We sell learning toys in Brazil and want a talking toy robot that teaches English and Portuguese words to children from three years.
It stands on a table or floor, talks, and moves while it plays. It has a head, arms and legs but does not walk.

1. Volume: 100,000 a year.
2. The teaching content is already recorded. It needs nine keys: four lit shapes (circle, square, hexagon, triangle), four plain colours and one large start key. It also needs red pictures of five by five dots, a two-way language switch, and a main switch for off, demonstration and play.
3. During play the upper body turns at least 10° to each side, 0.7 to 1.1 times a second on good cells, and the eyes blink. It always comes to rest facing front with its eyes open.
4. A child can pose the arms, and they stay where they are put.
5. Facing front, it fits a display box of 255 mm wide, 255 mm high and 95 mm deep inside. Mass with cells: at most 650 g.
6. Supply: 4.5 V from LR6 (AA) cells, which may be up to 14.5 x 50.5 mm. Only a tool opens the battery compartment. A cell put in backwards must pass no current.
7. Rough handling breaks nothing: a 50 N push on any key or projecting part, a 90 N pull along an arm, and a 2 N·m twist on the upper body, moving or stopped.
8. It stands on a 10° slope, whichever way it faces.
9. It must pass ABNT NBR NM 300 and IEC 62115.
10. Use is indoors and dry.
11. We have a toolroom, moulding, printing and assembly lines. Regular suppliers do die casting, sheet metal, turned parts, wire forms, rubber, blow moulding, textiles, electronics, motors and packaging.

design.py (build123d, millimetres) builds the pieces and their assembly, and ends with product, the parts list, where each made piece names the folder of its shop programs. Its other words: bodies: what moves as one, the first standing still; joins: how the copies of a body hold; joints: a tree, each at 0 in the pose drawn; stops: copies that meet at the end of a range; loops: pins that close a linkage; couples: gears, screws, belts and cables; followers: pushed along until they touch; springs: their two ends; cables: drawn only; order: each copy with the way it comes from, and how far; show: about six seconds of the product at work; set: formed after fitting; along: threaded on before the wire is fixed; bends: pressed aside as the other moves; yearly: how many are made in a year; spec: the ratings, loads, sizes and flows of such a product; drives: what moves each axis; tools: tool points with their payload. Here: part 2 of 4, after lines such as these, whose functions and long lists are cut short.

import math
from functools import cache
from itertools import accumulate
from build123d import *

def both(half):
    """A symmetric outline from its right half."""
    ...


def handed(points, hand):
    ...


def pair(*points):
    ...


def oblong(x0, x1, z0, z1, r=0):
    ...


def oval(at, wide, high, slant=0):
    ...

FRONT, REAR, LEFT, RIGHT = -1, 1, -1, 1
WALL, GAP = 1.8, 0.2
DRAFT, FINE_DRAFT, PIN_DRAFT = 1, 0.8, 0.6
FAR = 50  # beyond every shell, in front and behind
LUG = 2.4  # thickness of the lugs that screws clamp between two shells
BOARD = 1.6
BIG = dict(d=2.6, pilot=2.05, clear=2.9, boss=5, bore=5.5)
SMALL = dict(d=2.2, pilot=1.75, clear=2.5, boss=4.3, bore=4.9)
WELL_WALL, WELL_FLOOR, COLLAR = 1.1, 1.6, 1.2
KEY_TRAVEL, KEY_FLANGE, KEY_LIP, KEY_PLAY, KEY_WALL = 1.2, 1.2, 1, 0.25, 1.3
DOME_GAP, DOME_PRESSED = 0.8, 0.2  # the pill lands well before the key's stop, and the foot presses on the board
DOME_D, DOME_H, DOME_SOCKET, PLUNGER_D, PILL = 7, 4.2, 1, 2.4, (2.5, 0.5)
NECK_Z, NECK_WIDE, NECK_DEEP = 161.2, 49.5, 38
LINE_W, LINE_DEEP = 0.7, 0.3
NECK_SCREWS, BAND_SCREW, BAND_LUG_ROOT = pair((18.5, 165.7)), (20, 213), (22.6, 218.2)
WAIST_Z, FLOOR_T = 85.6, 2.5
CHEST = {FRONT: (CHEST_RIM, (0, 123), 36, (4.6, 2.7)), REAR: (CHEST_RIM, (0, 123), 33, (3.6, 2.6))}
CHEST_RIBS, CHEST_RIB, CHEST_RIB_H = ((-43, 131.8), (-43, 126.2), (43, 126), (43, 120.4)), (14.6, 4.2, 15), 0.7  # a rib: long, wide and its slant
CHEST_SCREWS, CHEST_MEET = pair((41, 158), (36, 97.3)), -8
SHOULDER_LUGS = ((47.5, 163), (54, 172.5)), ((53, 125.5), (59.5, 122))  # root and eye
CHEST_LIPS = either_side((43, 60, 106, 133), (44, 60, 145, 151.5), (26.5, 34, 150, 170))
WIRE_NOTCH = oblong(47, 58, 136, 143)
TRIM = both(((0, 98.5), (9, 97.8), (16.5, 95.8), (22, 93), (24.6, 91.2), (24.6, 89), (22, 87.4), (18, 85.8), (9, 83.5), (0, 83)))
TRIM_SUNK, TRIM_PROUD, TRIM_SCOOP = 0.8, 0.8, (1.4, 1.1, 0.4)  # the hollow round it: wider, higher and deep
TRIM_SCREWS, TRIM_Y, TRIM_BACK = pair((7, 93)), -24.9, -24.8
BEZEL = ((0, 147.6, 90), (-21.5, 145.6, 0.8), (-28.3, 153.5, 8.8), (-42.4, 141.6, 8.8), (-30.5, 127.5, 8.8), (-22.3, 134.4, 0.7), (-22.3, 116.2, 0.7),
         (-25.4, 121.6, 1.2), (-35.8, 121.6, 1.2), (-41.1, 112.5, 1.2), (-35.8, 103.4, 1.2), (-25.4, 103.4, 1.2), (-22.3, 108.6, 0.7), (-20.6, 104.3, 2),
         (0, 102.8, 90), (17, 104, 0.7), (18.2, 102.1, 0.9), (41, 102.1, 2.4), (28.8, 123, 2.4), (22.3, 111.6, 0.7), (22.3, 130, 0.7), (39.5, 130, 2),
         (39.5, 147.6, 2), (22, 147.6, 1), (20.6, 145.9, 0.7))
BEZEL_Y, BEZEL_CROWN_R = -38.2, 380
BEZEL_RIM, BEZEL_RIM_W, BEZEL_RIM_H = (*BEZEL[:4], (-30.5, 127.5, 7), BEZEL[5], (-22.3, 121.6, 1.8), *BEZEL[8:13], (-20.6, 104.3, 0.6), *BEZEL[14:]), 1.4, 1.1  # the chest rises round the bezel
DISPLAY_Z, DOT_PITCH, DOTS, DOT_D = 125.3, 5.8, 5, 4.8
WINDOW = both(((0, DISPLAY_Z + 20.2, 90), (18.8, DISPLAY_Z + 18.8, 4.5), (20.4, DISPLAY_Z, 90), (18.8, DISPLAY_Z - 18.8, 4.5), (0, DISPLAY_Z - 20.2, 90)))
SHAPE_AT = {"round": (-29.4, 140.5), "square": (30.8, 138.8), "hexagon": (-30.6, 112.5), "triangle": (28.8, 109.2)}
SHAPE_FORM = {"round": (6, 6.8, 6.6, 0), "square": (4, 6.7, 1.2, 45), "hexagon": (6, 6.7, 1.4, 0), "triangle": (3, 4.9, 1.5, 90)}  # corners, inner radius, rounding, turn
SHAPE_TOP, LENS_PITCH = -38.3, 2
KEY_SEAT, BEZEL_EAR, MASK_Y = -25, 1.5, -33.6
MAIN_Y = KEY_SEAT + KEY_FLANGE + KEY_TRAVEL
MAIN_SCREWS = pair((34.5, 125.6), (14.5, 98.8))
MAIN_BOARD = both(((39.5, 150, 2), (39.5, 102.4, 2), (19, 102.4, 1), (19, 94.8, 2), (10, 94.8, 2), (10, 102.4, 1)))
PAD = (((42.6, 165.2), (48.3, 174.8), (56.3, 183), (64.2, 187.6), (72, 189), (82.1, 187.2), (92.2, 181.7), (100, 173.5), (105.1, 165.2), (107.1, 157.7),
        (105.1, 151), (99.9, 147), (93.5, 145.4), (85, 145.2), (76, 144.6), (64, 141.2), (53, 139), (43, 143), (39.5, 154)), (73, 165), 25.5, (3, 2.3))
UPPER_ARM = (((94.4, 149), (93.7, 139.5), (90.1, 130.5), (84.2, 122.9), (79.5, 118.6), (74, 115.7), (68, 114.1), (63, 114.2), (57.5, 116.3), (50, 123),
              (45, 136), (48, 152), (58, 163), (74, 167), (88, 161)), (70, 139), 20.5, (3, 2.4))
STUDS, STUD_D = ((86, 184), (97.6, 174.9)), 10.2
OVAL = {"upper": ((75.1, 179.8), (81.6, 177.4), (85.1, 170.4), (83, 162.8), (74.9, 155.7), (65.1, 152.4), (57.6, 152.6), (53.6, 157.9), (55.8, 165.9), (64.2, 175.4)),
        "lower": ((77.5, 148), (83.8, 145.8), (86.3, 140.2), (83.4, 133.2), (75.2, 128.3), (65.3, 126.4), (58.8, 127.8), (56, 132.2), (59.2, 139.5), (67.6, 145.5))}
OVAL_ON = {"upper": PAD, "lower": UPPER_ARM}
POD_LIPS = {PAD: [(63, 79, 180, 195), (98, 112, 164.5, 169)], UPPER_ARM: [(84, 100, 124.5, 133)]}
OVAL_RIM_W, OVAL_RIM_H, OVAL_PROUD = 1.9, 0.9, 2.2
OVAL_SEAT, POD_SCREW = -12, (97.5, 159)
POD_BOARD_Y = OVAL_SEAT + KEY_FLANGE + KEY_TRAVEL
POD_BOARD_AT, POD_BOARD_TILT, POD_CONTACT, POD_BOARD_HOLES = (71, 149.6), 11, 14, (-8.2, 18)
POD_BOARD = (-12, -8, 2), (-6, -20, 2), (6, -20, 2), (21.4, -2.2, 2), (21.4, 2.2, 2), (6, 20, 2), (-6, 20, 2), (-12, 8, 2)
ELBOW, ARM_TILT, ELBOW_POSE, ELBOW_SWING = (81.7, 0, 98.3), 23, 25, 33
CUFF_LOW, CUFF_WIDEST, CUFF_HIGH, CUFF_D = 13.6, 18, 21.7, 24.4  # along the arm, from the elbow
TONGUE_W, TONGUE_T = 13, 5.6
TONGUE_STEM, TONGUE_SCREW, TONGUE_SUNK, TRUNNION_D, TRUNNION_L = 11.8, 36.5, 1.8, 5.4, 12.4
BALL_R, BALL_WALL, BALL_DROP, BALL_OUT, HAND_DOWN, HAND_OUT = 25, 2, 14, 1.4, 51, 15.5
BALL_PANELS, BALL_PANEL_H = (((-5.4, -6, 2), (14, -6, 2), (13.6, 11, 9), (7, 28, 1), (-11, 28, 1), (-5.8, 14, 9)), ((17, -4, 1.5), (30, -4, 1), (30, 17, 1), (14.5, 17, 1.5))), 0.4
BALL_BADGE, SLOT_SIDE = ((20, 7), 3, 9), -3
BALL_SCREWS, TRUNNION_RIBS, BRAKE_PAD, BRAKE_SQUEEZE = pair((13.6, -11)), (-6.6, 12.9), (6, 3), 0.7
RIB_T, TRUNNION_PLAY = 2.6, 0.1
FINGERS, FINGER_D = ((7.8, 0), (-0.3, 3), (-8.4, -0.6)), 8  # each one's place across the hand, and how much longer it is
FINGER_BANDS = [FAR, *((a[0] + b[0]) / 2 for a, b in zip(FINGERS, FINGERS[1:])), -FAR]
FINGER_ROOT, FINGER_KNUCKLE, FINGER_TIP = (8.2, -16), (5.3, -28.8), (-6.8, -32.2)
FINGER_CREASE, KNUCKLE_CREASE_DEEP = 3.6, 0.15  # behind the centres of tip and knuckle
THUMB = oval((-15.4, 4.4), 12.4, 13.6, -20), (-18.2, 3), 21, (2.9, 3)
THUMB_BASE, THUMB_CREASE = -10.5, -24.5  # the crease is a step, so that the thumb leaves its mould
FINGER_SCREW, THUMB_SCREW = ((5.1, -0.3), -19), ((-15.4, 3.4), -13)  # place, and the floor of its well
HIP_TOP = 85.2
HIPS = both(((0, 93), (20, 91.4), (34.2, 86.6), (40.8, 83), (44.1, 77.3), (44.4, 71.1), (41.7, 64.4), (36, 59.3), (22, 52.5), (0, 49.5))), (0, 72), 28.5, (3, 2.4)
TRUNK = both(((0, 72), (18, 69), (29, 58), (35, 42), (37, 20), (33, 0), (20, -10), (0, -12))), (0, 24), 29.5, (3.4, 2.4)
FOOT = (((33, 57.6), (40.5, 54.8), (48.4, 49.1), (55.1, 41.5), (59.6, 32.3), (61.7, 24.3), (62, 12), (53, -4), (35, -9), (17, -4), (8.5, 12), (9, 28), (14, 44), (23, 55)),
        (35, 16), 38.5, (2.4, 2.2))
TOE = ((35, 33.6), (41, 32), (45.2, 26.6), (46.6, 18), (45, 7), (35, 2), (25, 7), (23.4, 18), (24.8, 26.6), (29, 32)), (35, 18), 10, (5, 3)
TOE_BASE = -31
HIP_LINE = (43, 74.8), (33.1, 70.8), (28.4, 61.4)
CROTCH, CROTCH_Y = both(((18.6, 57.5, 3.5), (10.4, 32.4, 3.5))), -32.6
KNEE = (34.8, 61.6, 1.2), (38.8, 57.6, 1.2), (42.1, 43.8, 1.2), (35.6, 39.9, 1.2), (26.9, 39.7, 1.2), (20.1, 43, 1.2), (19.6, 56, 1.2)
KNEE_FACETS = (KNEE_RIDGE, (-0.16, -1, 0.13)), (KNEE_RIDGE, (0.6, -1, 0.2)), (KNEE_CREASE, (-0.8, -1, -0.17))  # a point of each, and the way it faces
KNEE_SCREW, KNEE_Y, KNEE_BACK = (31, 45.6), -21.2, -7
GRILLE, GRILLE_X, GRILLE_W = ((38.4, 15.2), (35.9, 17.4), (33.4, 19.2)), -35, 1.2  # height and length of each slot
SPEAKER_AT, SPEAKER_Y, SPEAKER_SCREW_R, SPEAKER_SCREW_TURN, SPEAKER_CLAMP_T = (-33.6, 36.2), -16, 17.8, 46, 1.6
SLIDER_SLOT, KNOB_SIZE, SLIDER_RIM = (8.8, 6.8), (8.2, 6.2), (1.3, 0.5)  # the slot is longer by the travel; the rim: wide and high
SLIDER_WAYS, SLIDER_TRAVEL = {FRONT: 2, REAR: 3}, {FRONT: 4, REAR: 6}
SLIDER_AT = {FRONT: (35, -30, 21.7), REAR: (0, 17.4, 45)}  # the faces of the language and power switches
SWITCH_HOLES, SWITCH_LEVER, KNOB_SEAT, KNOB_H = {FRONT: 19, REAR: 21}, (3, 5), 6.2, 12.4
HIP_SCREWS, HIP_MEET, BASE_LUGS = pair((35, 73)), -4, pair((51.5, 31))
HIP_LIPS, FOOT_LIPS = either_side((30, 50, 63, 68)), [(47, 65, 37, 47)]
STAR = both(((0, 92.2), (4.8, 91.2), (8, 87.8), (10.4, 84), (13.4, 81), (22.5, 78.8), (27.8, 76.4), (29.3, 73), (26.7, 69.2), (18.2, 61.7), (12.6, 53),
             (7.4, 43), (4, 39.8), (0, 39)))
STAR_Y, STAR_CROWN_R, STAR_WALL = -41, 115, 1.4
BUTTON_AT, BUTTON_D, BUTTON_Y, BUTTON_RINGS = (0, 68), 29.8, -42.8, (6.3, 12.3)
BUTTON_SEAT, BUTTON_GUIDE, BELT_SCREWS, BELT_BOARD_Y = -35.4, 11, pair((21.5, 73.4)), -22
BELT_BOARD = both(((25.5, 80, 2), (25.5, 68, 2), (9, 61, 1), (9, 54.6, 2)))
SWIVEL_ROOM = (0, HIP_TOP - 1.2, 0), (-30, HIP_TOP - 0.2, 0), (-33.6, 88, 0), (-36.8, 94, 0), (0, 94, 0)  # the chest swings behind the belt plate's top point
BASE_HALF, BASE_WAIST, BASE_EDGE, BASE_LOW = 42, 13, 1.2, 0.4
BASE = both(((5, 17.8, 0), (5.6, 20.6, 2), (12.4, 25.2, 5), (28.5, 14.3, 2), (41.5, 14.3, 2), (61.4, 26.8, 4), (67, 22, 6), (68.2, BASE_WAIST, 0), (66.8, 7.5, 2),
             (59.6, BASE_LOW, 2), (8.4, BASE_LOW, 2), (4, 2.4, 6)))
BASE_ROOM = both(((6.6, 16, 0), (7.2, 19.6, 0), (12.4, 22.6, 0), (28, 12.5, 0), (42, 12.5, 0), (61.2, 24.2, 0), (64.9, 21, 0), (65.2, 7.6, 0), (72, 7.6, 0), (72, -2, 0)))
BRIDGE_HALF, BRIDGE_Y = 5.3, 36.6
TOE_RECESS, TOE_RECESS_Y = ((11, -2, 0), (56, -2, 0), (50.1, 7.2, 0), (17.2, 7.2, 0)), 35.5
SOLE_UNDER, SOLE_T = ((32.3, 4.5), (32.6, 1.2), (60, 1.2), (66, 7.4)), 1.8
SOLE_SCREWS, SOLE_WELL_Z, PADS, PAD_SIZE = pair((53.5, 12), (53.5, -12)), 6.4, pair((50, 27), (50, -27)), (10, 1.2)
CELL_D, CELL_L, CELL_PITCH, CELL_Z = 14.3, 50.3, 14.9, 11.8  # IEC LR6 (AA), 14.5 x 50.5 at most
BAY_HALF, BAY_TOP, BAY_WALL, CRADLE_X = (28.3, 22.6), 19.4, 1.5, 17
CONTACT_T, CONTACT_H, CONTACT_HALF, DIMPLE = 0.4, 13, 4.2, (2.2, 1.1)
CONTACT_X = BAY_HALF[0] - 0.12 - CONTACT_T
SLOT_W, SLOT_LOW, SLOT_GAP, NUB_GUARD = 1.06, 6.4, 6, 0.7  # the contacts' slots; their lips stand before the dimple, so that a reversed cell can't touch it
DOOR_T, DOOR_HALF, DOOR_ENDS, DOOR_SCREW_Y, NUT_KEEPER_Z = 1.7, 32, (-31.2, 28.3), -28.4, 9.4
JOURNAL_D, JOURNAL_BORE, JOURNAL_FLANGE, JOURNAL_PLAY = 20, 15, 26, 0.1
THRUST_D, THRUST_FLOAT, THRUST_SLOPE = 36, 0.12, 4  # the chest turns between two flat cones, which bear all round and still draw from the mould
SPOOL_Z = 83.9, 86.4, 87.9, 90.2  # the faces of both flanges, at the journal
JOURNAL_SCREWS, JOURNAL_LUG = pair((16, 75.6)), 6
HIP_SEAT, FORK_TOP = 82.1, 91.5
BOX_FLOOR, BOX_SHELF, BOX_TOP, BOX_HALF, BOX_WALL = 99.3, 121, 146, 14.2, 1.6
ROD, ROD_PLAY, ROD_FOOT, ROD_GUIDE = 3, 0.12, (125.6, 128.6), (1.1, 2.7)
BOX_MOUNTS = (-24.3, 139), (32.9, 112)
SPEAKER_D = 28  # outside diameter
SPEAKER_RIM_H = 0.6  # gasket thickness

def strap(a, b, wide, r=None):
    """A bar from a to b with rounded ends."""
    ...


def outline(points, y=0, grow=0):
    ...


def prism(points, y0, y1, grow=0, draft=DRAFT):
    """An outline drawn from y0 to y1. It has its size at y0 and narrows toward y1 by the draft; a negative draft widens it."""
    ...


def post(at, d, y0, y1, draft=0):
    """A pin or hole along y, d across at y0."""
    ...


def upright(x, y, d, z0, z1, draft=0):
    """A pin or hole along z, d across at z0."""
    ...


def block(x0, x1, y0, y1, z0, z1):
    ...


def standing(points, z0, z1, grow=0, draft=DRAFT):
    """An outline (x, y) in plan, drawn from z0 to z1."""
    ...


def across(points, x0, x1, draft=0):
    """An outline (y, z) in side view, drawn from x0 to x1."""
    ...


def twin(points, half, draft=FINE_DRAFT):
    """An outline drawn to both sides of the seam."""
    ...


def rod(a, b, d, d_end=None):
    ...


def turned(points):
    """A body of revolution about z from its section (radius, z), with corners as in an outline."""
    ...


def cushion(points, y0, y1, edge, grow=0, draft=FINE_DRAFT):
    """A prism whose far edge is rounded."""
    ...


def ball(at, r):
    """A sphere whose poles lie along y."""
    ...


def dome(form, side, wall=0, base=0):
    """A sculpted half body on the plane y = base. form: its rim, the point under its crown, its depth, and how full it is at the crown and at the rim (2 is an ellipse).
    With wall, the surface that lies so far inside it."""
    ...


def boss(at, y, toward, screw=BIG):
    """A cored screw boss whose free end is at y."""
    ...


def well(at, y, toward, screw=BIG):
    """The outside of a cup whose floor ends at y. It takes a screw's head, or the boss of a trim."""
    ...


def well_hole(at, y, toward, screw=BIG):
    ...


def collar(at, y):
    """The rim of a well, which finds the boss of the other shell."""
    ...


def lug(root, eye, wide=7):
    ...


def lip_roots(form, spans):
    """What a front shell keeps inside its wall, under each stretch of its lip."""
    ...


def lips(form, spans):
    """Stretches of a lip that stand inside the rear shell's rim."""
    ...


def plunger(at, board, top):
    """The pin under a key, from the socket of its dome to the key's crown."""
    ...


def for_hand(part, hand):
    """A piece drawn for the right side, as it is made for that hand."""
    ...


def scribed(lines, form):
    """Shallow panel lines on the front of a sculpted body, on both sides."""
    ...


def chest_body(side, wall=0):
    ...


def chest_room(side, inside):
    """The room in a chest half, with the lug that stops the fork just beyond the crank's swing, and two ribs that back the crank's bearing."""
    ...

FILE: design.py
def on_cone(r, z, way):
    """The point at radius r of a thrust cone that leaves the journal at z, and rises or falls."""
    return r, z + way * (r - JOURNAL_D / 2) * math.tan(math.radians(THRUST_SLOPE))


def chest_passages(side):
    """The bearing of the waist, and the guide of the push rod."""
    bore, low, high = JOURNAL_D / 2 + JOURNAL_PLAY, SPOOL_Z[1], SPOOL_Z[2] - THRUST_FLOAT
    bearing = turned(((0, WAIST_Z - 1), on_cone(THRUST_D * 0.65, low, -1), on_cone(bore, low, -1), on_cone(bore, high, 1), on_cone(JOURNAL_FLANGE * 0.65, high, 1), (0, high + 2)))
    return [bearing, prism(oblong(-ROD / 2, ROD / 2, NECK_Z - 4, NECK_Z + 2), 0, side * (ROD / 2 + GAP), 0.25, 3)]


def make_chest_front():
    inside = [boss(at, CHEST_MEET, FRONT) for at in CHEST_SCREWS] + [boss(at, KEY_SEAT, FRONT) for at in MAIN_SCREWS]
    inside += [well(at, TRIM_Y, FRONT, SMALL) for at in TRIM_SCREWS] + lip_roots(CHEST[FRONT], CHEST_LIPS)
    with BuildPart() as chest:
        add(chest_body(FRONT))
        with BuildPart():  # two ribs on each flank
            add([prism(handed(oval((abs(x), z), *CHEST_RIB), math.copysign(1, x)), -10, -FAR) for x, z in CHEST_RIBS])
            add(dome(CHEST[FRONT], FRONT, -CHEST_RIB_H), mode=Mode.INTERSECT)
        rim = [outline(BEZEL_RIM, y, BEZEL_RIM_W - less) for y, less in ((KEY_SEAT + 5, 0), (BEZEL_Y, 0.25))]
        add(Solid.make_loft(rim, ruled=True) & dome(CHEST[FRONT], FRONT, -BEZEL_RIM_H))
        add([lug(*handed(ends, hand)) for ends in SHOULDER_LUGS for hand in (LEFT, RIGHT)])
        add([lug((x, NECK_Z + 1.5), (x, z)) for x, z in NECK_SCREWS])
        add(Pos(Z=TRIM_SCOOP[1]) * prism(TRIM, -12, -FAR, TRIM_SCOOP[0], -DRAFT) - dome(CHEST[FRONT], FRONT, TRIM_SCOOP[2]), mode=Mode.SUBTRACT)
        add(prism(TRIM, -12, -FAR, draft=-DRAFT) - dome(CHEST[FRONT], FRONT, TRIM_SUNK), mode=Mode.SUBTRACT)
        add(chest_room(FRONT, inside), mode=Mode.SUBTRACT)
        add(prism(BEZEL, KEY_SEAT + 5, BEZEL_Y, 0.22, FINE_DRAFT), mode=Mode.SUBTRACT)
        add([well_hole(at, TRIM_Y, FRONT, SMALL) for at in TRIM_SCREWS], mode=Mode.SUBTRACT)
        add(lips(CHEST[FRONT], CHEST_LIPS))
        add(chest_passages(FRONT), mode=Mode.SUBTRACT)
    return chest.part


def make_chest_rear():
    inside = [well(at, CHEST_MEET, REAR) for at in CHEST_SCREWS] + [boss(at, BOX_HALF, REAR) for at in BOX_MOUNTS]
    with BuildPart() as chest:
        add(chest_body(REAR))
        add(chest_room(REAR, inside), mode=Mode.SUBTRACT)
        for at in CHEST_SCREWS:
            add(well(at, CHEST_MEET, REAR) & block(-FAR, FAR, -FAR, 0, 0, 200))
            add(collar(at, CHEST_MEET))
        add([well_hole(at, CHEST_MEET, REAR) for at in CHEST_SCREWS], mode=Mode.SUBTRACT)
        add([prism(handed(WIRE_NOTCH, hand), 0, 5, draft=3) for hand in (LEFT, RIGHT)], mode=Mode.SUBTRACT)
        add(chest_passages(REAR), mode=Mode.SUBTRACT)
    return chest.part


def trim_boss(at, y):
    """The boss of a trim, which bottoms in a well whose floor ends at y."""
    return post(at, SMALL["boss"], y - WELL_FLOOR, -FAR, -FINE_DRAFT)


def trim_pilot(at, y, deep=5.6):
    return post(at, SMALL["pilot"], y - WELL_FLOOR, y - WELL_FLOOR - deep, PIN_DRAFT)


def make_chest_trim():
    with BuildPart() as trim:
        add(prism(TRIM, -12, -FAR, 0.05) & dome(CHEST[FRONT], FRONT, -TRIM_PROUD))
        add(prism(oblong(-FAR, FAR, WAIST_Z + GAP, 110), TRIM_BACK, -FAR), mode=Mode.INTERSECT)
        with BuildPart(mode=Mode.SUBTRACT):
            add(dome(CHEST[FRONT], FRONT, TRIM_SUNK - 0.1))
            add([trim_boss(at, TRIM_Y) for at in TRIM_SCREWS], mode=Mode.SUBTRACT)
        add([trim_pilot(at, TRIM_Y) for at in TRIM_SCREWS], mode=Mode.SUBTRACT)
    return trim.part


def shape_outline(name):
    (x, z), (corners, inner, rounding, turn) = SHAPE_AT[name], SHAPE_FORM[name]
    reach, turns = inner / math.cos(math.pi / corners), [math.radians(turn + 360 * k / corners) for k in range(corners)]
    return tuple((x + reach * math.cos(t), z + reach * math.sin(t), rounding) for t in turns)


def crown(at, y, r):
    """All behind a shallow spherical front whose apex lies at y."""
    return Solid.make_sphere(r, Plane((at[0], y + r, at[1]), x_dir=(0, 1, 0), z_dir=(0, 0, 1)))


def make_bezel():
    with BuildPart() as bezel:
        add(prism(BEZEL, KEY_SEAT, BEZEL_Y - 0.5, draft=FINE_DRAFT) & crown((0, DISPLAY_Z), BEZEL_Y, BEZEL_CROWN_R))
        for x, z in MAIN_SCREWS:  # ears with spacers, under the board's screws
            flank = abs(x) > 20
            ear = handed(oblong(21, abs(x) + 4.2, z - 5.4, z + 7, 2), math.copysign(1, x)) if flank else strap((x, z), (x, z + 3), 8.4)
            add(prism(ear, KEY_SEAT, KEY_SEAT - BEZEL_EAR))
            add(post((x, z), 7.8, KEY_SEAT, MAIN_Y, DRAFT))
            add([post((x, z), BIG["boss"] + 0.3, KEY_SEAT, KEY_SEAT - BEZEL_EAR, -3), post((x, z), BIG["clear"], KEY_SEAT, MAIN_Y, -DRAFT)], mode=Mode.SUBTRACT)
        add([prism(hole, KEY_SEAT, BEZEL_Y - 0.5, draft=FINE_DRAFT) for hole in (WINDOW, *map(shape_outline, SHAPE_AT))], mode=Mode.SUBTRACT)
    return bezel.part


def make_window():
    at = 0, DISPLAY_Z
    with BuildPart() as window:
        add(prism(WINDOW, MAIN_Y, BEZEL_Y - 0.5, -0.1, FINE_DRAFT) & crown(at, BEZEL_Y + 0.2, BEZEL_CROWN_R))
        add(prism(oblong(-9, 9, DISPLAY_Z - 21.4, DISPLAY_Z + 21.4, 1), MAIN_Y, KEY_SEAT))  # flanges, between bezel and board
        add(prism(WINDOW, MAIN_Y, MASK_Y, -1.3, FINE_DRAFT), mode=Mode.SUBTRACT)
        add(prism(WINDOW, MASK_Y, BEZEL_Y, -2.2, 3) & crown(at, BEZEL_Y + 1.6, BEZEL_CROWN_R), mode=Mode.SUBTRACT)
    return window.part


def dot_places():
    steps = [DOT_PITCH * (k - DOTS // 2) for k in range(DOTS)]
    return [(x, DISPLAY_Z + z) for z in reversed(steps) for x in steps]


def make_dot_mask():
    with BuildPart() as mask:
        add(prism(WINDOW, MAIN_Y, MASK_Y + 0.05, -1.45, FINE_DRAFT))
        add(prism(WINDOW, MAIN_Y, MASK_Y + 1.6, -2.85, FINE_DRAFT), mode=Mode.SUBTRACT)
        add([post(at, DOT_D + 0.1, MASK_Y, MASK_Y + 1.6, -6) for at in dot_places()], mode=Mode.SUBTRACT)
    return mask.part


def make_shape_key(name):
    form, (x, z), under = shape_outline(name), SHAPE_AT[name], SHAPE_TOP + 1.6
    ribs = [LENS_PITCH * k for k in (-2, -1, 1, 2)]
    with BuildPart() as key:
        add(cushion(form, KEY_SEAT, SHAPE_TOP, 0.7, -KEY_PLAY))
        add(prism(form, KEY_SEAT, KEY_SEAT + KEY_FLANGE, 0.6))
        with BuildPart(mode=Mode.SUBTRACT):
            add(prism(form, KEY_SEAT + KEY_FLANGE, under, -KEY_PLAY - 1.05, FINE_DRAFT))
            add(plunger((x, z), MAIN_Y, SHAPE_TOP), mode=Mode.SUBTRACT)
            for step in ribs:  # a grid of prisms spreads the lamp's light
                add(across(((under, z + step - 0.45, 0), (under, z + step + 0.45, 0), (under + 0.3, z + step, 0)), x - 9, x + 9), mode=Mode.SUBTRACT)
                add(standing(((x + step - 0.5, under, 0), (x + step + 0.5, under, 0), (x + step, under + 0.35, 0)), z - 9, z + 11, draft=0), mode=Mode.SUBTRACT)
    return key.part


def make_key_dome():
    """It is moulded onto its carbon pill."""
    r, top, pill, seat = DOME_D / 2, PLUNGER_D / 2, PILL[0] / 2, DOME_GAP + PILL[1]
    with BuildPart() as key_dome:
        add(turned(((r, -DOME_PRESSED), (r, 0.8), (r - 0.45, 0.8), (top + 0.95, 2.6), (top + 0.9, DOME_H), (top - 0.04, DOME_H), (top - 0.04, DOME_H - DOME_SOCKET),
                    (0, DOME_H - DOME_SOCKET), (0, seat), (pill, seat), (1.4, 2.2), (1.75, 2.2), (r - 1, 0.6), (r - 0.95, -DOME_PRESSED))))
    return key_dome.part


def make_key_pill():
    with BuildPart() as pill:
        add(upright(0, 0, PILL[0], DOME_GAP, DOME_GAP + PILL[1]))
    return pill.part


def circuit_board(points, holes, d):
    with BuildPart() as board:
        add(standing(points, 0, BOARD, draft=0))
        with Locations(*holes):
            Hole(d / 2)
    return board.part


def about(points, origin):
    return tuple((p[0] - origin[0], p[1] - origin[1], *p[2:]) for p in points)


def make_main_board():
    return circuit_board(about(MAIN_BOARD, (0, DISPLAY_Z)), about(MAIN_SCREWS, (0, DISPLAY_Z)), BIG["clear"])


def make_shoulder_board():
    return circuit_board(POD_BOARD, [(x, 0) for x in POD_BOARD_HOLES], SMALL["clear"])


def make_belt_board():
    return circuit_board(about(BELT_BOARD, BUTTON_AT), about(BELT_SCREWS, BUTTON_AT), SMALL["clear"])


def tilted(origin, angle, points):
    """Points given along and across a line that is tilted by angle."""
    c, s = math.cos(math.radians(angle)), math.sin(math.radians(angle))
    return tuple((origin[0] + p[0] * c - p[1] * s, origin[1] + p[0] * s + p[1] * c, *p[2:]) for p in points)


def on_arm(points):
    return tilted(ELBOW[::2], ARM_TILT, points)


POD_CONTACTS = dict(zip(OVAL, tilted(POD_BOARD_AT, POD_BOARD_TILT, ((0, POD_CONTACT), (0, -POD_CONTACT)))))
POD_BOARD_SCREWS = tilted(POD_BOARD_AT, POD_BOARD_TILT, [(x, 0) for x in POD_BOARD_HOLES])
POD_WALL_TOP, TONGUE_FACE = CUFF_HIGH + 0.1 + WALL, TONGUE_T / 2 - 0.05


def pod_body(side, wall=0):
    """A shoulder pad with two studs over the upper arm, which is flat where the cuff lies on it."""
    with BuildPart() as body:
        add(dome(PAD, side, wall))
        add(dome(UPPER_ARM, side, wall))
        for at in STUDS:
            add(dome((oval(at, STUD_D, STUD_D), at, STUD_D * 0.7, (2, 2)), side, wall))
        add(prism(on_arm(oblong(-25, 25, 5, CUFF_HIGH + 0.1 + wall)), 0, side * 30, draft=-PIN_DRAFT), mode=Mode.SUBTRACT)
    return body.part


def pod_openings(side):
    """The chest, which the pod fits against, and the notch for the tongue's stem."""
    notch = prism(on_arm(oblong(-TONGUE_STEM / 2, TONGUE_STEM / 2, CUFF_HIGH - 1, POD_WALL_TOP + 1)), 0, side * (TONGUE_FACE + 0.1), GAP, 3)
    return [dome(CHEST[side], side, -GAP), notch]


@cache
def make_shoulder_front(hand):
    if hand == LEFT:
        return for_hand(make_shoulder_front(RIGHT), LEFT)
    with BuildPart() as pod:
        add(pod_body(FRONT))
        for name, form in OVAL.items():
            add(prism(form, OVAL_SEAT, -FAR, OVAL_RIM_W) & dome(OVAL_ON[name], FRONT, -OVAL_RIM_H))
        with BuildPart(mode=Mode.SUBTRACT):
            add(pod_body(FRONT, WALL))
            add([root for form, spans in POD_LIPS.items() for root in lip_roots(form, spans)], mode=Mode.SUBTRACT)
            add([prism(form, OVAL_SEAT, -FAR, KEY_LIP + 0.3, -DRAFT) for form in OVAL.values()], mode=Mode.SUBTRACT)  # guides of the keys
            add(prism(strap(*tilted(POD_BOARD_SCREWS[0], POD_BOARD_TILT, ((0, -2), (0, 2.4))), 5.6), OVAL_SEAT - GAP, -FAR, draft=-DRAFT), mode=Mode.SUBTRACT)  # ties a boss to both
            add([boss(eye, -LUG, FRONT) for _, eye in SHOULDER_LUGS] + [boss(POD_SCREW, 0, FRONT)], mode=Mode.SUBTRACT)
            add([post(at, SMALL["boss"], POD_BOARD_Y, -FAR, -FINE_DRAFT) for at in POD_BOARD_SCREWS], mode=Mode.SUBTRACT)
        add([lip for form, spans in POD_LIPS.items() for lip in lips(form, spans)])
        add([post(at, SMALL["pilot"], POD_BOARD_Y, POD_BOARD_Y - 6.2, PIN_DRAFT) for at in POD_BOARD_SCREWS], mode=Mode.SUBTRACT)
        add([prism(form, OVAL_SEAT, -FAR, draft=FINE_DRAFT) for form in OVAL.values()], mode=Mode.SUBTRACT)
        add(pod_openings(FRONT), mode=Mode.SUBTRACT)
    return pod.part


@cache
def make_shoulder_rear(hand):
    if hand == LEFT:
        return for_hand(make_shoulder_rear(RIGHT), LEFT)
    screws, (tail,) = [POD_SCREW, *(eye for _, eye in SHOULDER_LUGS)], on_arm([(0, TONGUE_SCREW)])
    with BuildPart() as pod:
        add(pod_body(REAR))
        with BuildPart(mode=Mode.SUBTRACT):
            add(pod_body(REAR, WALL))
            add([well(at, 0, REAR) for at in screws], mode=Mode.SUBTRACT)
            add(post(tail, BIG["boss"], TONGUE_FACE, FAR, -FINE_DRAFT), mode=Mode.SUBTRACT)
            for web in (oblong(-0.6, 0.6, CUFF_HIGH, TONGUE_SCREW), oblong(0, 30, TONGUE_SCREW - 0.6, TONGUE_SCREW + 0.6)):  # tie the tongue's boss to the walls
                add(prism(on_arm(web), TONGUE_FACE + 0.6, FAR, draft=-PIN_DRAFT), mode=Mode.SUBTRACT)
        for at in POD_CONTACTS.values():  # props behind the board take the finger's force
            add(post(at, 3.4, POD_BOARD_Y + BOARD + 0.1, FAR, -PIN_DRAFT) & (pod_body(REAR, WALL / 2) + block(0, 120, -FAR, 0, 100, 200)))
        add(post(tail, BIG["pilot"], TONGUE_FACE, TONGUE_FACE + 7.5, PIN_DRAFT), mode=Mode.SUBTRACT)
        add(collar(POD_SCREW, 0))
        add([well_hole(at, 0, REAR) for at in screws], mode=Mode.SUBTRACT)
        add(pod_openings(REAR), mode=Mode.SUBTRACT)
    return pod.part


@cache
def make_oval_key(name, hand):
    if hand == LEFT:
        return for_hand(make_oval_key(name, RIGHT), LEFT)
    form, on, back = OVAL[name], OVAL_ON[name], OVAL_SEAT + KEY_FLANGE
    with BuildPart() as key:
        add(prism(form, OVAL_SEAT, -FAR, -KEY_PLAY, FINE_DRAFT) & dome(on, FRONT, -OVAL_PROUD))
        add(prism(form, OVAL_SEAT, back, KEY_LIP - KEY_PLAY))
        with BuildPart(mode=Mode.SUBTRACT):
            add(prism(form, back, -FAR, -KEY_PLAY - KEY_WALL, FINE_DRAFT) & dome(on, FRONT, 1.6 - OVAL_PROUD))
            add(plunger(POD_CONTACTS[name], POD_BOARD_Y, -FAR), mode=Mode.SUBTRACT)
    return key.part


def make_cuff():
    r, mid = CUFF_D / 2, CUFF_WIDEST
    with BuildPart() as cuff:
        with BuildSketch(Plane.XZ):
            with BuildLine():
                Polyline((r - 1.3, CUFF_HIGH), (r - 2.7, CUFF_HIGH), (r - 2.8, CUFF_LOW + 2.6), (r - 4, CUFF_LOW + 1.6), (0, CUFF_LOW + 1.6), (0, CUFF_LOW), (r - 3, CUFF_LOW))
                TangentArc((r, mid), (r - 3, CUFF_LOW), tangent=(0, -1))
                TangentArc((r, mid), (r - 1.3, CUFF_HIGH), tangent=(0, 1))
            make_face()
        revolve(axis=Axis.Z)
        add(standing(oblong(-TONGUE_STEM / 2, TONGUE_STEM / 2, -TONGUE_T / 2, TONGUE_T / 2), CUFF_LOW, CUFF_LOW + 1.6, 0.15, -3), mode=Mode.SUBTRACT)
    return cuff.part


def make_tongue():
    """The elbow's axis is x; the stem rises along z through the cuff and the shoulder's wall, and its tail is screwed to the rear shell."""
    wide, stem, eye = TONGUE_W / 2, TONGUE_STEM / 2, (0, TONGUE_SCREW)
    form = both(((3.8, TONGUE_SCREW + 4, 3), (stem, POD_WALL_TOP + 2, 0), (stem, CUFF_LOW, 0), (wide, CUFF_LOW, 0), (wide, 0, 0)))
    with BuildPart() as tongue:
        add(twin(form, TONGUE_FACE))
        add(rod((0.05 - wide, 0, 0), (wide - 0.05, 0, 0), TONGUE_T))
        add(rod((-TRUNNION_L, 0, 0), (TRUNNION_L, 0, 0), TRUNNION_D))
        chamfer(tongue.edges().filter_by(GeomType.CIRCLE).filter_by(lambda e: abs(e.center().X) > TRUNNION_L - 0.1), 0.4)
        seat = TONGUE_SUNK - TONGUE_FACE
        add([post(eye, BIG["bore"], seat, -TONGUE_T, -DRAFT), post(eye, BIG["clear"], seat, TONGUE_T, -DRAFT)], mode=Mode.SUBTRACT)
    return tongue.part

def arm_place(hand):
    return Pos(hand * ELBOW[0], 0, ELBOW[2]) * Rot(Y=-hand * ARM_TILT)


def ball_on_arm(hand):
    """A forearm's own frame: its seam is the plane y = 0, and the hand points to -y."""
    return Rot(X=-ELBOW_POSE) * Pos(hand * BALL_OUT, 0, -BALL_DROP) * Rot(X=ELBOW_POSE + HAND_DOWN) * Rot(Z=hand * HAND_OUT)


HINGE = ball_on_arm(RIGHT).inverse()  # the elbow, seen from the right forearm
BRAKE_ON_ARM = Rot(X=HAND_DOWN) * Pos(0, -TONGUE_T / 2 - BRAKE_PAD[1] + BRAKE_SQUEEZE, 0)  # the seat of the friction pad
BRAKE = HINGE * BRAKE_ON_ARM


def axis_y(x):
    """Where the elbow's axis crosses a forearm."""
    return HINGE.position.Y - (x - HINGE.position.X) * math.tan(math.radians(HAND_OUT))


def half_ball(side, r):
    return ball((0, 0, 0), r) & block(-FAR, FAR, 0, side * FAR, -FAR, FAR)


def seam_lip(play=0):
    inner, high = BALL_R - BALL_WALL, 1.2 + play
    return turned(((inner - play * 3, 0), (inner + 0.85 + play, 0), (inner + 0.8 + play, high), (inner + 0.05 - play * 3, high))).rotate(Axis.X, -90)


@cache
def make_forearm_cap(hand):
    if hand == LEFT:
        return for_hand(make_forearm_cap(RIGHT), LEFT)
    slot, seat = TONGUE_W / 2 + 0.3, TRUNNION_D / 2 + TRUNNION_PLAY
    stops = [tilted((0, 0), -ELBOW_POSE + way * ELBOW_SWING, ((-way * TONGUE_T / 2, 0, 0), (-way * TONGUE_T / 2, 25, 0))) for way in (1, -1)]
    with BuildPart() as cap:
        add(half_ball(REAR, BALL_R))
        for panel in BALL_PANELS:
            add(prism(panel, 0, 30) & ball((0, 0, 0), BALL_R + BALL_PANEL_H))
        add(prism(oval(*BALL_BADGE), 5, 30) & ball((0, 0, 0), BALL_R + 2 * BALL_PANEL_H))
        with BuildPart(mode=Mode.SUBTRACT):
            add(half_ball(REAR, BALL_R - BALL_WALL))
            add([well(at, 0, REAR) for at in BALL_SCREWS], mode=Mode.SUBTRACT)
            for x in TRUNNION_RIBS:  # from wall to wall
                add(prism(oblong(x - RIB_T / 2, x + RIB_T / 2, -30, 30), axis_y(x) - 3.6, 30, -0.1, -PIN_DRAFT), mode=Mode.SUBTRACT)
        add(seam_lip(0.25), mode=Mode.SUBTRACT)
        add([well_hole(at, 0, REAR) for at in BALL_SCREWS], mode=Mode.SUBTRACT)
        add(HINGE * across((*stops[0], *reversed(stops[1])), -slot, slot), mode=Mode.SUBTRACT)  # the slot, whose ends stop the tongue
        with BuildPart(mode=Mode.SUBTRACT):  # its inner side lies along the pull
            add(HINGE * across((*stops[0], *reversed(stops[1])), -slot - 4, 0))
            add(prism(oblong(SLOT_SIDE, 30, -30, 30), 18, 30, draft=-3), mode=Mode.INTERSECT)
        notch = ((0.3 + seat, -5, 0), (seat - 0.08, seat, seat - 0.1), (0.08 - seat, seat, seat - 0.1), (-0.3 - seat, -5, 0))
        add(HINGE * Rot(X=HAND_DOWN - 90) * across(notch, -TRUNNION_L - 1, TRUNNION_L + 1), mode=Mode.SUBTRACT)
    return cap.part


@cache
def make_forearm_cup(hand):
    if hand == LEFT:
        return for_hand(make_forearm_cup(RIGHT), LEFT)
    x, top, z = BRAKE.position
    with BuildPart() as cup:
        add(half_ball(FRONT, BALL_R))
        with BuildPart(mode=Mode.SUBTRACT):
            add(half_ball(FRONT, BALL_R - BALL_WALL))
            add([boss(at, 0, FRONT) for at in BALL_SCREWS] + [well(at, y, FRONT, SMALL) for at, y in (FINGER_SCREW, THUMB_SCREW)], mode=Mode.SUBTRACT)
        with BuildPart():  # a ribbed post presses the friction pad on the tongue
            add([prism(oblong(x - a, x + a, z - b, z + b), top + 1.5, -30, draft=-PIN_DRAFT) for a, b in ((3.1, 0.7), (0.7, 3.1))])
            add(ball((0, 0, 0), BALL_R - 1), mode=Mode.INTERSECT)
            add(BRAKE * block(-9, 9, 0, 9, -9, 9), mode=Mode.SUBTRACT)
        with BuildPart():  # two keepers close the notches behind the trunnions; a web ties them to the post
            add([prism(oblong(at - RIB_T / 2, at + RIB_T / 2, z - 2.3, z + 2.3), axis_y(at), -30, -0.2, -PIN_DRAFT) for at in TRUNNION_RIBS])
            add(prism(oblong(*TRUNNION_RIBS, z - 0.55, z + 0.55), top - 2, -30, draft=-PIN_DRAFT))
            add(ball((0, 0, 0), BALL_R - 1), mode=Mode.INTERSECT)
            add(HINGE * Rot(X=HAND_DOWN - 90) * block(-20, 20, -9, 9, -TRUNNION_D / 2 - TRUNNION_PLAY, 9), mode=Mode.SUBTRACT)
        add(seam_lip())
        add([well_hole(at, y, FRONT, SMALL) for at, y in (FINGER_SCREW, THUMB_SCREW)], mode=Mode.SUBTRACT)
    return cup.part


def finger_joints(z, longer):
    return [(FINGER_ROOT[0], FINGER_ROOT[1], z), (FINGER_KNUCKLE[0] + longer * 0.3, FINGER_KNUCKLE[1] - longer, z), (FINGER_TIP[0], FINGER_TIP[1] - longer, z)]


def finger_pocket(z, longer):
    """Each finger is cored out from the palm's side."""
    _, knuckle, tip = finger_joints(z, longer)
    with BuildPart() as pocket:
        add(prism(oblong(tip[0] - 1.8, knuckle[0] + 1.6, z - 1.9, z + 1.9, 1.6), -12, -42, 0.3))
        add(standing(((-12, -10, 0), (16, -10, 0), (knuckle[0] + 4, knuckle[1] - 0.6, 0), (tip[0] - 4, tip[1] - 2.8, 0)), z - 5, z + 5, draft=0), mode=Mode.INTERSECT)
    return pocket.part


def finger_cores():
    return [finger_pocket(*finger) - trim_boss(*FINGER_SCREW) for finger in FINGERS] + [trim_pilot(*FINGER_SCREW, 11)]


def finger_limb(start, end, r, deep):
    """A limb of a finger, with a crease behind the joint where it starts."""
    way = Vector(end) - Vector(start)
    crease = (r, FINGER_CREASE - 0.45), (r - deep, FINGER_CREASE), (r, FINGER_CREASE + 0.45)
    return Plane(start, z_dir=way) * turned(((0, 0), (r, 0), *crease, (r, way.length), (0, way.length)))


@cache
def make_fingers(hand):
    if hand == LEFT:
        return for_hand(make_fingers(RIGHT), LEFT)
    with BuildPart() as fingers:
        for finger in FINGERS:
            root, knuckle, tip = finger_joints(*finger)
            with BuildPart():
                add(finger_limb(knuckle, root, FINGER_D / 2 - 0.15, KNUCKLE_CREASE_DEEP))
                add(finger_limb(tip, knuckle, FINGER_D / 2 - 0.2, LINE_DEEP))
                add([ball(knuckle, FINGER_D / 2), ball(tip, FINGER_D / 2)])
        for neighbours, z in zip(zip(FINGERS, FINGERS[1:]), FINGER_BANDS[1:]):  # webs between them
            short, long = (finger_joints(*finger) for finger in sorted(neighbours, key=lambda finger: finger[1]))
            web = [(x + 1, y - 0.5, 0) for x, y, _ in long[:2]] + [(*long[2][:2], 0), (*short[2][:2], 0)] + [(x - 1, y + 0.5, 0) for x, y, _ in short[1::-1]]
            add(standing(web, z - 1.7, z + 1.7, draft=0))
        add(ball((0, 0, 0), BALL_R + 0.1), mode=Mode.SUBTRACT)
        add(trim_boss(*FINGER_SCREW) & block(-FAR, FAR, 0, FINGER_KNUCKLE[1] - 3, -FAR, FAR))
        add(finger_cores(), mode=Mode.SUBTRACT)
    return fingers.part


@cache
def make_thumb(hand):
    if hand == LEFT:
        return for_hand(make_thumb(RIGHT), LEFT)
    at, y = THUMB_SCREW
    with BuildPart() as thumb:
        add(dome(THUMB, FRONT, 0, THUMB_BASE) & block(-FAR, FAR, 0, THUMB_CREASE, -FAR, FAR))
        add(dome(THUMB, FRONT, LINE_DEEP, THUMB_BASE))
        add([ball((0, 0, 0), BALL_R + 0.1), block(-FAR, FAR, 0, y - WELL_FLOOR, -FAR, FAR)], mode=Mode.SUBTRACT)
        add(trim_boss(at, y) & block(-FAR, FAR, 0, -24, -FAR, FAR))
        add(trim_pilot(at, y, 13), mode=Mode.SUBTRACT)
    return thumb.part


def legs_body(side, wall=0):
    """Hips, trunk and two feet, flat at the waist; in front also the toe caps and the plate under the belt."""
    with BuildPart() as body:
        add(dome(TRUNK, side, wall))
        add(dome(HIPS, side, wall))
        add([dome(FOOT, side, wall), dome(FOOT, side, wall).mirror(Plane.YZ)])
        if side == FRONT:
            toe = dome(TOE, FRONT, wall, TOE_BASE)
            add([toe, toe.mirror(Plane.YZ)])
            add(cushion(CROTCH, -15, CROTCH_Y + wall, 2.2 - wall * 0.9, -wall, 3))
        add(prism(oblong(-60, 60, HIP_TOP - wall, 110), 0, side * FAR, draft=-PIN_DRAFT), mode=Mode.SUBTRACT)
    return body.part


def slider_slot(side, y0, y1, grow=0, draft=FINE_DRAFT):
    x, _, z = SLIDER_AT[side]
    wide, high, face = SLIDER_SLOT[0] + SLIDER_TRAVEL[side], SLIDER_SLOT[1], SLIDER_AT[side][1]
    return prism(oblong(x - wide / 2, x + wide / 2, z - high / 2, z + high / 2, 3.1), face + side * y0, face + side * y1, grow, draft)


def switch_screws(side):
    x, _, z = SLIDER_AT[side]
    return [(x + hand * SWITCH_HOLES[side] / 2, z) for hand in (LEFT, RIGHT)]


def legs_shell(side, inside):
    """What both leg shells have: the seat of the journal, a slider's slot and bosses, and the edge that stands on the base."""
    flange = THRUST_D / 2 + 0.4
    with BuildPart() as shell:
        add(legs_body(side))
        if side == FRONT:  # a raised rim round the language slider
            add(slider_slot(side, KNOB_SEAT, 20, SLIDER_RIM[0] + 0.2, 3) & dome(TOE, FRONT, -SLIDER_RIM[1], TOE_BASE))
        with BuildPart(mode=Mode.SUBTRACT):
            add(legs_body(side, WALL))
            add(prism(oblong(-flange - 2, flange + 2, HIP_SEAT, 90), 0, side * FAR, draft=-PIN_DRAFT), mode=Mode.SUBTRACT)
            add(slider_slot(side, KNOB_SEAT, 20, 1.6, -DRAFT), mode=Mode.SUBTRACT)
            add([boss(at, SLIDER_AT[side][1], side, SMALL) for at in switch_screws(side)] + inside, mode=Mode.SUBTRACT)
        add(slider_slot(side, KNOB_SEAT - 1, 20), mode=Mode.SUBTRACT)
        add(turned((on_cone(0, SPOOL_Z[0], 1), on_cone(flange, SPOOL_Z[0], 1), (flange, 90), (0, 90))), mode=Mode.SUBTRACT)
        add(upright(0, 0, JOURNAL_D + 0.1, HIP_SEAT - 1, HIP_TOP), mode=Mode.SUBTRACT)
        add(prism(BASE, 0, side * FAR, 0.05, -PIN_DRAFT), mode=Mode.SUBTRACT)
        add(block(-70, 70, -FAR, FAR, -20, 12), mode=Mode.SUBTRACT)
    return shell.part


SPEAKER_SCREWS = tilted(SPEAKER_AT, SPEAKER_SCREW_TURN, ((SPEAKER_SCREW_R, 0), (-SPEAKER_SCREW_R, 0)))
SPEAKER_SEAT = SPEAKER_Y + SPEAKER_RIM_H + 0.5
TRIM_WELLS = [(at, BELT_BOARD_Y) for at in BELT_SCREWS] + [(at, KNEE_Y) for at in pair(KNEE_SCREW)]


def along_legs(feature):
    """The lips of hips and feet, or their roots."""
    return feature(HIPS, HIP_LIPS) + [for_hand(part, hand) for part in feature(FOOT, FOOT_LIPS) for hand in (LEFT, RIGHT)]


def make_legs_front():
    seat = SPEAKER_SEAT
    inside = [boss(at, HIP_MEET, FRONT) for at in HIP_SCREWS] + [boss(at, -LUG, FRONT) for at in BASE_LUGS] + [well(at, y, FRONT, SMALL) for at, y in TRIM_WELLS]
    with BuildPart() as ring:  # the speaker's seat
        add(post(SPEAKER_AT, SPEAKER_D + 2.3, seat - 0.1, -FAR, -PIN_DRAFT))
        add(prism(strap(*SPEAKER_SCREWS, SMALL["boss"] + 0.6), seat, -FAR, draft=-FINE_DRAFT))
        add(prism(strap(SPEAKER_AT, (BASE_LUGS[0][0] + 3.2, BASE_LUGS[0][1] + 0.9), 3.6, 0), seat - 0.2, -FAR, draft=-FINE_DRAFT))  # ties it to the boss beside it
        add(post(SPEAKER_AT, SPEAKER_D - 2.2, SPEAKER_Y, -FAR, PIN_DRAFT) + post(SPEAKER_AT, SPEAKER_D + 0.2, SPEAKER_Y, seat, -3), mode=Mode.SUBTRACT)
        add([post(at, SMALL["pilot"], seat, -FAR, PIN_DRAFT) for at in SPEAKER_SCREWS], mode=Mode.SUBTRACT)
    with BuildPart() as legs:
        add(legs_shell(FRONT, inside + [ring.part] + along_legs(lip_roots)))
        add([well_hole(at, y, FRONT, SMALL) for at, y in TRIM_WELLS], mode=Mode.SUBTRACT)
        face = SLIDER_AT[FRONT][1]
        add([post(at, SMALL["pilot"] - 0.2, face - 3, face - 5.1, 12) for at in switch_screws(FRONT)], mode=Mode.SUBTRACT)  # room for the screws' points
        add(post(BUTTON_AT, BUTTON_GUIDE + 0.8, -24, -FAR, -DRAFT), mode=Mode.SUBTRACT)
        for z, long in GRILLE:
            add(prism(oblong(GRILLE_X - long / 2, GRILLE_X + long / 2, z - GRILLE_W / 2, z + GRILLE_W / 2, 0.55), -26, -FAR, -0.1, -PIN_DRAFT), mode=Mode.SUBTRACT)
        add(along_legs(lips))
        add(scribed(list(zip(HIP_LINE, HIP_LINE[1:])), HIPS), mode=Mode.SUBTRACT)
    return legs.part


def make_legs_rear():
    screws = [(at, HIP_MEET) for at in HIP_SCREWS] + [(at, 0) for at in BASE_LUGS] + [(at, JOURNAL_LUG / 2) for at in JOURNAL_SCREWS]
    with BuildPart() as legs:
        add(legs_shell(REAR, [well(at, y, REAR) for at, y in screws]))
        for at in HIP_SCREWS:
            add(well(at, HIP_MEET, REAR) & block(-FAR, FAR, -FAR, 0, 0, 200))
            add(collar(at, HIP_MEET))
        add([well_hole(at, y, REAR) for at, y in screws], mode=Mode.SUBTRACT)
    return legs.part


def make_belt_plate():
    back = -18
    with BuildPart() as plate:
        add(prism(STAR, back, STAR_Y, 1, 3) & crown(BUTTON_AT, STAR_Y, STAR_CROWN_R))
        with BuildPart(mode=Mode.SUBTRACT):
            add(prism(STAR, back, STAR_Y, 1 - STAR_WALL, 3) & crown(BUTTON_AT, STAR_Y + WALL, STAR_CROWN_R))
            add(post(BUTTON_AT, BUTTON_D + 3.6, BUTTON_SEAT, -FAR, -4), mode=Mode.SUBTRACT)
        add(across(SWIVEL_ROOM, -FAR, FAR), mode=Mode.SUBTRACT)
        for form in (HIPS, TRUNK):
            add(dome(form, FRONT, -0.15), mode=Mode.SUBTRACT)
        add(cushion(CROTCH, -15, CROTCH_Y - 0.15, 2.35, 0.15, 3), mode=Mode.SUBTRACT)
        add([trim_boss(at, BELT_BOARD_Y) & crown(BUTTON_AT, STAR_Y + 1, STAR_CROWN_R) for at in BELT_SCREWS])
        add([trim_pilot(at, BELT_BOARD_Y, 13) for at in BELT_SCREWS], mode=Mode.SUBTRACT)
        add(post(BUTTON_AT, BUTTON_D + 2 * KEY_PLAY + 0.45, -26, -FAR, 1.2), mode=Mode.SUBTRACT)
    return plate.part


def make_belt_button():
    r, back, apex, guide_end = BUTTON_D / 2 - 0.1, BUTTON_SEAT + KEY_FLANGE, BUTTON_Y, BELT_BOARD_Y - KEY_TRAVEL
    origin, sweep = (0, 0), 130
    with BuildPart() as button:
        add(post(origin, 2 * r, back, apex - 1, FINE_DRAFT) & crown(origin, apex, sweep))
        fillet(button.faces().sort_by(Axis.Y)[0].edges(), 1.2)
        add(prism(oblong(-r - 1.6, r + 1.6, -3, 3, 1), back, BUTTON_SEAT))  # lugs behind the belt plate
        add(post(origin, 2 * (r - KEY_WALL), back, apex + 2.4, FINE_DRAFT), mode=Mode.SUBTRACT)
        add(post(origin, BUTTON_GUIDE, guide_end, apex + 2.4, -PIN_DRAFT) - post(origin, BUTTON_GUIDE - 2, guide_end, apex + 2.4, PIN_DRAFT))
        add(plunger(origin, BELT_BOARD_Y, apex + 2.4))
        for ring in BUTTON_RINGS:
            y = apex + ring ** 2 / (2 * sweep)
            add(turned(((ring - 0.6, y - 0.3), (ring + 0.6, y - 0.3), (ring, y + 0.4))).rotate(Axis.X, -90), mode=Mode.SUBTRACT)
    return button.part


def facets(back=0):
    """What lies in front of the knee guard's three faces."""
    return [Plane(Vector(at) + Vector(0, back, 0), z_dir=n).location * block(-FAR, FAR, -FAR, FAR, 0, FAR) for at, n in KNEE_FACETS]


@cache
def make_knee_guard(hand):
    if hand == LEFT:
        return for_hand(make_knee_guard(RIGHT), LEFT)
    with BuildPart() as guard:
        add(prism(KNEE, KNEE_BACK, -40, 0.3))
        add(facets(), mode=Mode.SUBTRACT)
        with BuildPart(mode=Mode.SUBTRACT):
            add(prism(KNEE, KNEE_BACK, -40, -1.1))
            add(facets(WALL), mode=Mode.SUBTRACT)
        for form in (FOOT, HIPS, TRUNK):
            add(dome(form, FRONT, -0.15), mode=Mode.SUBTRACT)
        add(prism(oblong(26, KNEE[0][0] + 0.8, 56, 66), 0, -15), mode=Mode.SUBTRACT)  # no feather edge under the hip
        add(trim_boss(KNEE_SCREW, KNEE_Y).cut(*facets(1)))
        add(trim_pilot(KNEE_SCREW, KNEE_Y, 10), mode=Mode.SUBTRACT)
    return guard.part


def make_knob():
    """It stands on the switch's plate, y = 0, and points to -y."""
    (wide, high), lever = KNOB_SIZE, SWITCH_LEVER[0] / 2
    with BuildPart() as knob:
        add(cushion(oblong(-wide / 2, wide / 2, -high / 2, high / 2, 2.7), -0.15, -KNOB_H, 1.5, 0.1, PIN_DRAFT))
        add(prism(oblong(-wide / 2 + 0.6, wide / 2 - 0.6, -high / 2 - 1.5, high / 2 + 1.5, 1), -0.15, 0.15 - KNOB_SEAT))
        add(prism(oblong(-lever, lever, -lever, lever), -0.15, 1.8 - KNOB_H, 0.03, PIN_DRAFT), mode=Mode.SUBTRACT)
    return knob.part


def make_speaker_clamp():
    ends = (-SPEAKER_SCREW_R, 0), (SPEAKER_SCREW_R, 0)
    with BuildPart() as clamp:
        add(post((0, 0), SPEAKER_D, 0, SPEAKER_CLAMP_T, DRAFT))
        add(prism(strap(*ends, 5.6), 0, SPEAKER_CLAMP_T))
        add([post((0, 0), SPEAKER_D - 4, 0, SPEAKER_CLAMP_T, -DRAFT), *(post(at, SMALL["clear"], 0, SPEAKER_CLAMP_T, -DRAFT) for at in ends)], mode=Mode.SUBTRACT)
    return clamp.part


def base_plan(half, grow):
    """The base seen from the side: widest at its parting."""
    lean = math.tan(math.radians(FINE_DRAFT)) * 20
    return across(both(((half - lean, BASE_WAIST + 20, 0), (half, BASE_WAIST, 0), (half - lean * grow, BASE_WAIST - 20, 0))), -80, 80)


def bridge_notch(side, grow, z0=-3, z1=30):
    """Between the feet the base is set back."""
    return standing(oblong(-BRIDGE_HALF, BRIDGE_HALF, *sorted((side * BRIDGE_Y, side * 60)), 3), z0, z1, grow, -FINE_DRAFT)


def base_lug(at):
    return across(((-LUG - 0.1, 17, 0), (0.1, 17, 0), (-0.05, at[1] + 3.6, 0), (0.05 - LUG, at[1] + 3.6, 0)), -80, 80) & prism(
        ((at[0] - 3.9, 17, 0), (at[0] + 3.9, 17, 0), (at[0] + 3.4, at[1] + 3.6, 2.8), (at[0] - 3.4, at[1] + 3.6, 2.8)), 5, -5, draft=0)


def base_lug_hole(at):
    return post(at, BIG["clear"], 0.5, -FAR * 2, -PIN_DRAFT)


def bay_body(wall=0):
    """The cell bay, from below; with wall, its outside."""
    x, y = BAY_HALF
    return standing(oblong(-x, x, -y, y, 0.5), SOLE_UNDER[0][1] + wall / 2, BAY_TOP + wall, wall + 0.1, PIN_DRAFT)


def base_blank():
    x, y = BAY_HALF
    with BuildPart() as base:
        add(prism(BASE, -BASE_HALF, BASE_HALF, draft=0))
        chamfer([e for f in base.faces().filter_by(Axis.Y) for e in f.edges()], BASE_EDGE * 0.7)
        add(base_plan(BASE_HALF, 1), mode=Mode.INTERSECT)
        add([bridge_notch(side, 0, BASE_WAIST, z) for side in (FRONT, REAR) for z in (-3, 30)], mode=Mode.SUBTRACT)
        add([base_lug(at) for at in BASE_LUGS])
        with BuildPart(mode=Mode.SUBTRACT):
            add(prism(BASE_ROOM, -FAR, FAR, draft=0) & base_plan(BASE_HALF - 2.1, -1))
            add([bridge_notch(side, WALL) for side in (FRONT, REAR)], mode=Mode.SUBTRACT)
            for at in SOLE_SCREWS:
                add(upright(*at, BIG["boss"], SOLE_WELL_Z, 30, -FINE_DRAFT) - upright(*at, BIG["pilot"], SOLE_WELL_Z, 30, PIN_DRAFT), mode=Mode.SUBTRACT)
            add(upright(0, DOOR_SCREW_Y, 3.4, NUT_KEEPER_Z, 30, -FINE_DRAFT), mode=Mode.SUBTRACT)  # keeps the door's nut in its pocket
        add(prism(TOE_RECESS, -FAR, FAR, draft=0) + prism(handed(TOE_RECESS, LEFT), -FAR, FAR, draft=0) - block(-80, 80, -30, 30, -9, 30), mode=Mode.SUBTRACT)
        add(standing(oblong(-x, x, -y, y, 0.5), 10, 30, BAY_WALL + 0.4, -DRAFT), mode=Mode.SUBTRACT)
    return base.part


def make_base():
    with BuildPart() as base:
        add(base_blank())
        add([base_lug_hole(at) & block(-80, 80, -5, 5, 0, 50) for at in BASE_LUGS], mode=Mode.SUBTRACT)
    return base.part


def contact_places():
    """Each cell's end: its side, its row, and whether it is the minus end. The rows run in series from a plus at the front right to a minus at the rear left."""
    return [(hand, CELL_PITCH * row, (hand == LEFT) != (row == 0)) for row in (-1, 0, 1) for hand in (LEFT, RIGHT)]


TERMINALS = (RIGHT, -CELL_PITCH), (LEFT, CELL_PITCH)
BRIDGES = (LEFT, -CELL_PITCH / 2), (RIGHT, CELL_PITCH / 2)


def contact_half(cells):
    return CONTACT_HALF + CELL_PITCH * (cells - 1) / 2


def contact_slots(hand):
    """Ribs and lips on an end wall of the bay: each contact has a slot of its own, with solid plastic between the two."""
    x, y = BAY_HALF
    with BuildPart() as ribs:
        add(standing(handed(oblong(CONTACT_X - DIMPLE[1] - NUB_GUARD - 0.08, x + 0.6, -y - 0.6, y + 0.6), hand), BAY_TOP + 0.5, SLOT_LOW, draft=PIN_DRAFT))
        with BuildPart(mode=Mode.SUBTRACT):
            for cells, places in ((1, TERMINALS), (2, BRIDGES)):
                half = contact_half(cells) + 0.1
                add([standing(handed(oblong(x - SLOT_W - 0.06, x + 1, at - half, at + half), hand), BAY_TOP, 0, draft=-PIN_DRAFT) for end, at in places if end == hand])
            add([standing(handed(oblong(x - 5, x, at - SLOT_GAP / 2, at + SLOT_GAP / 2), hand), BAY_TOP, 0, draft=-PIN_DRAFT) for end, at, _ in contact_places() if end == hand])
    return ribs.part
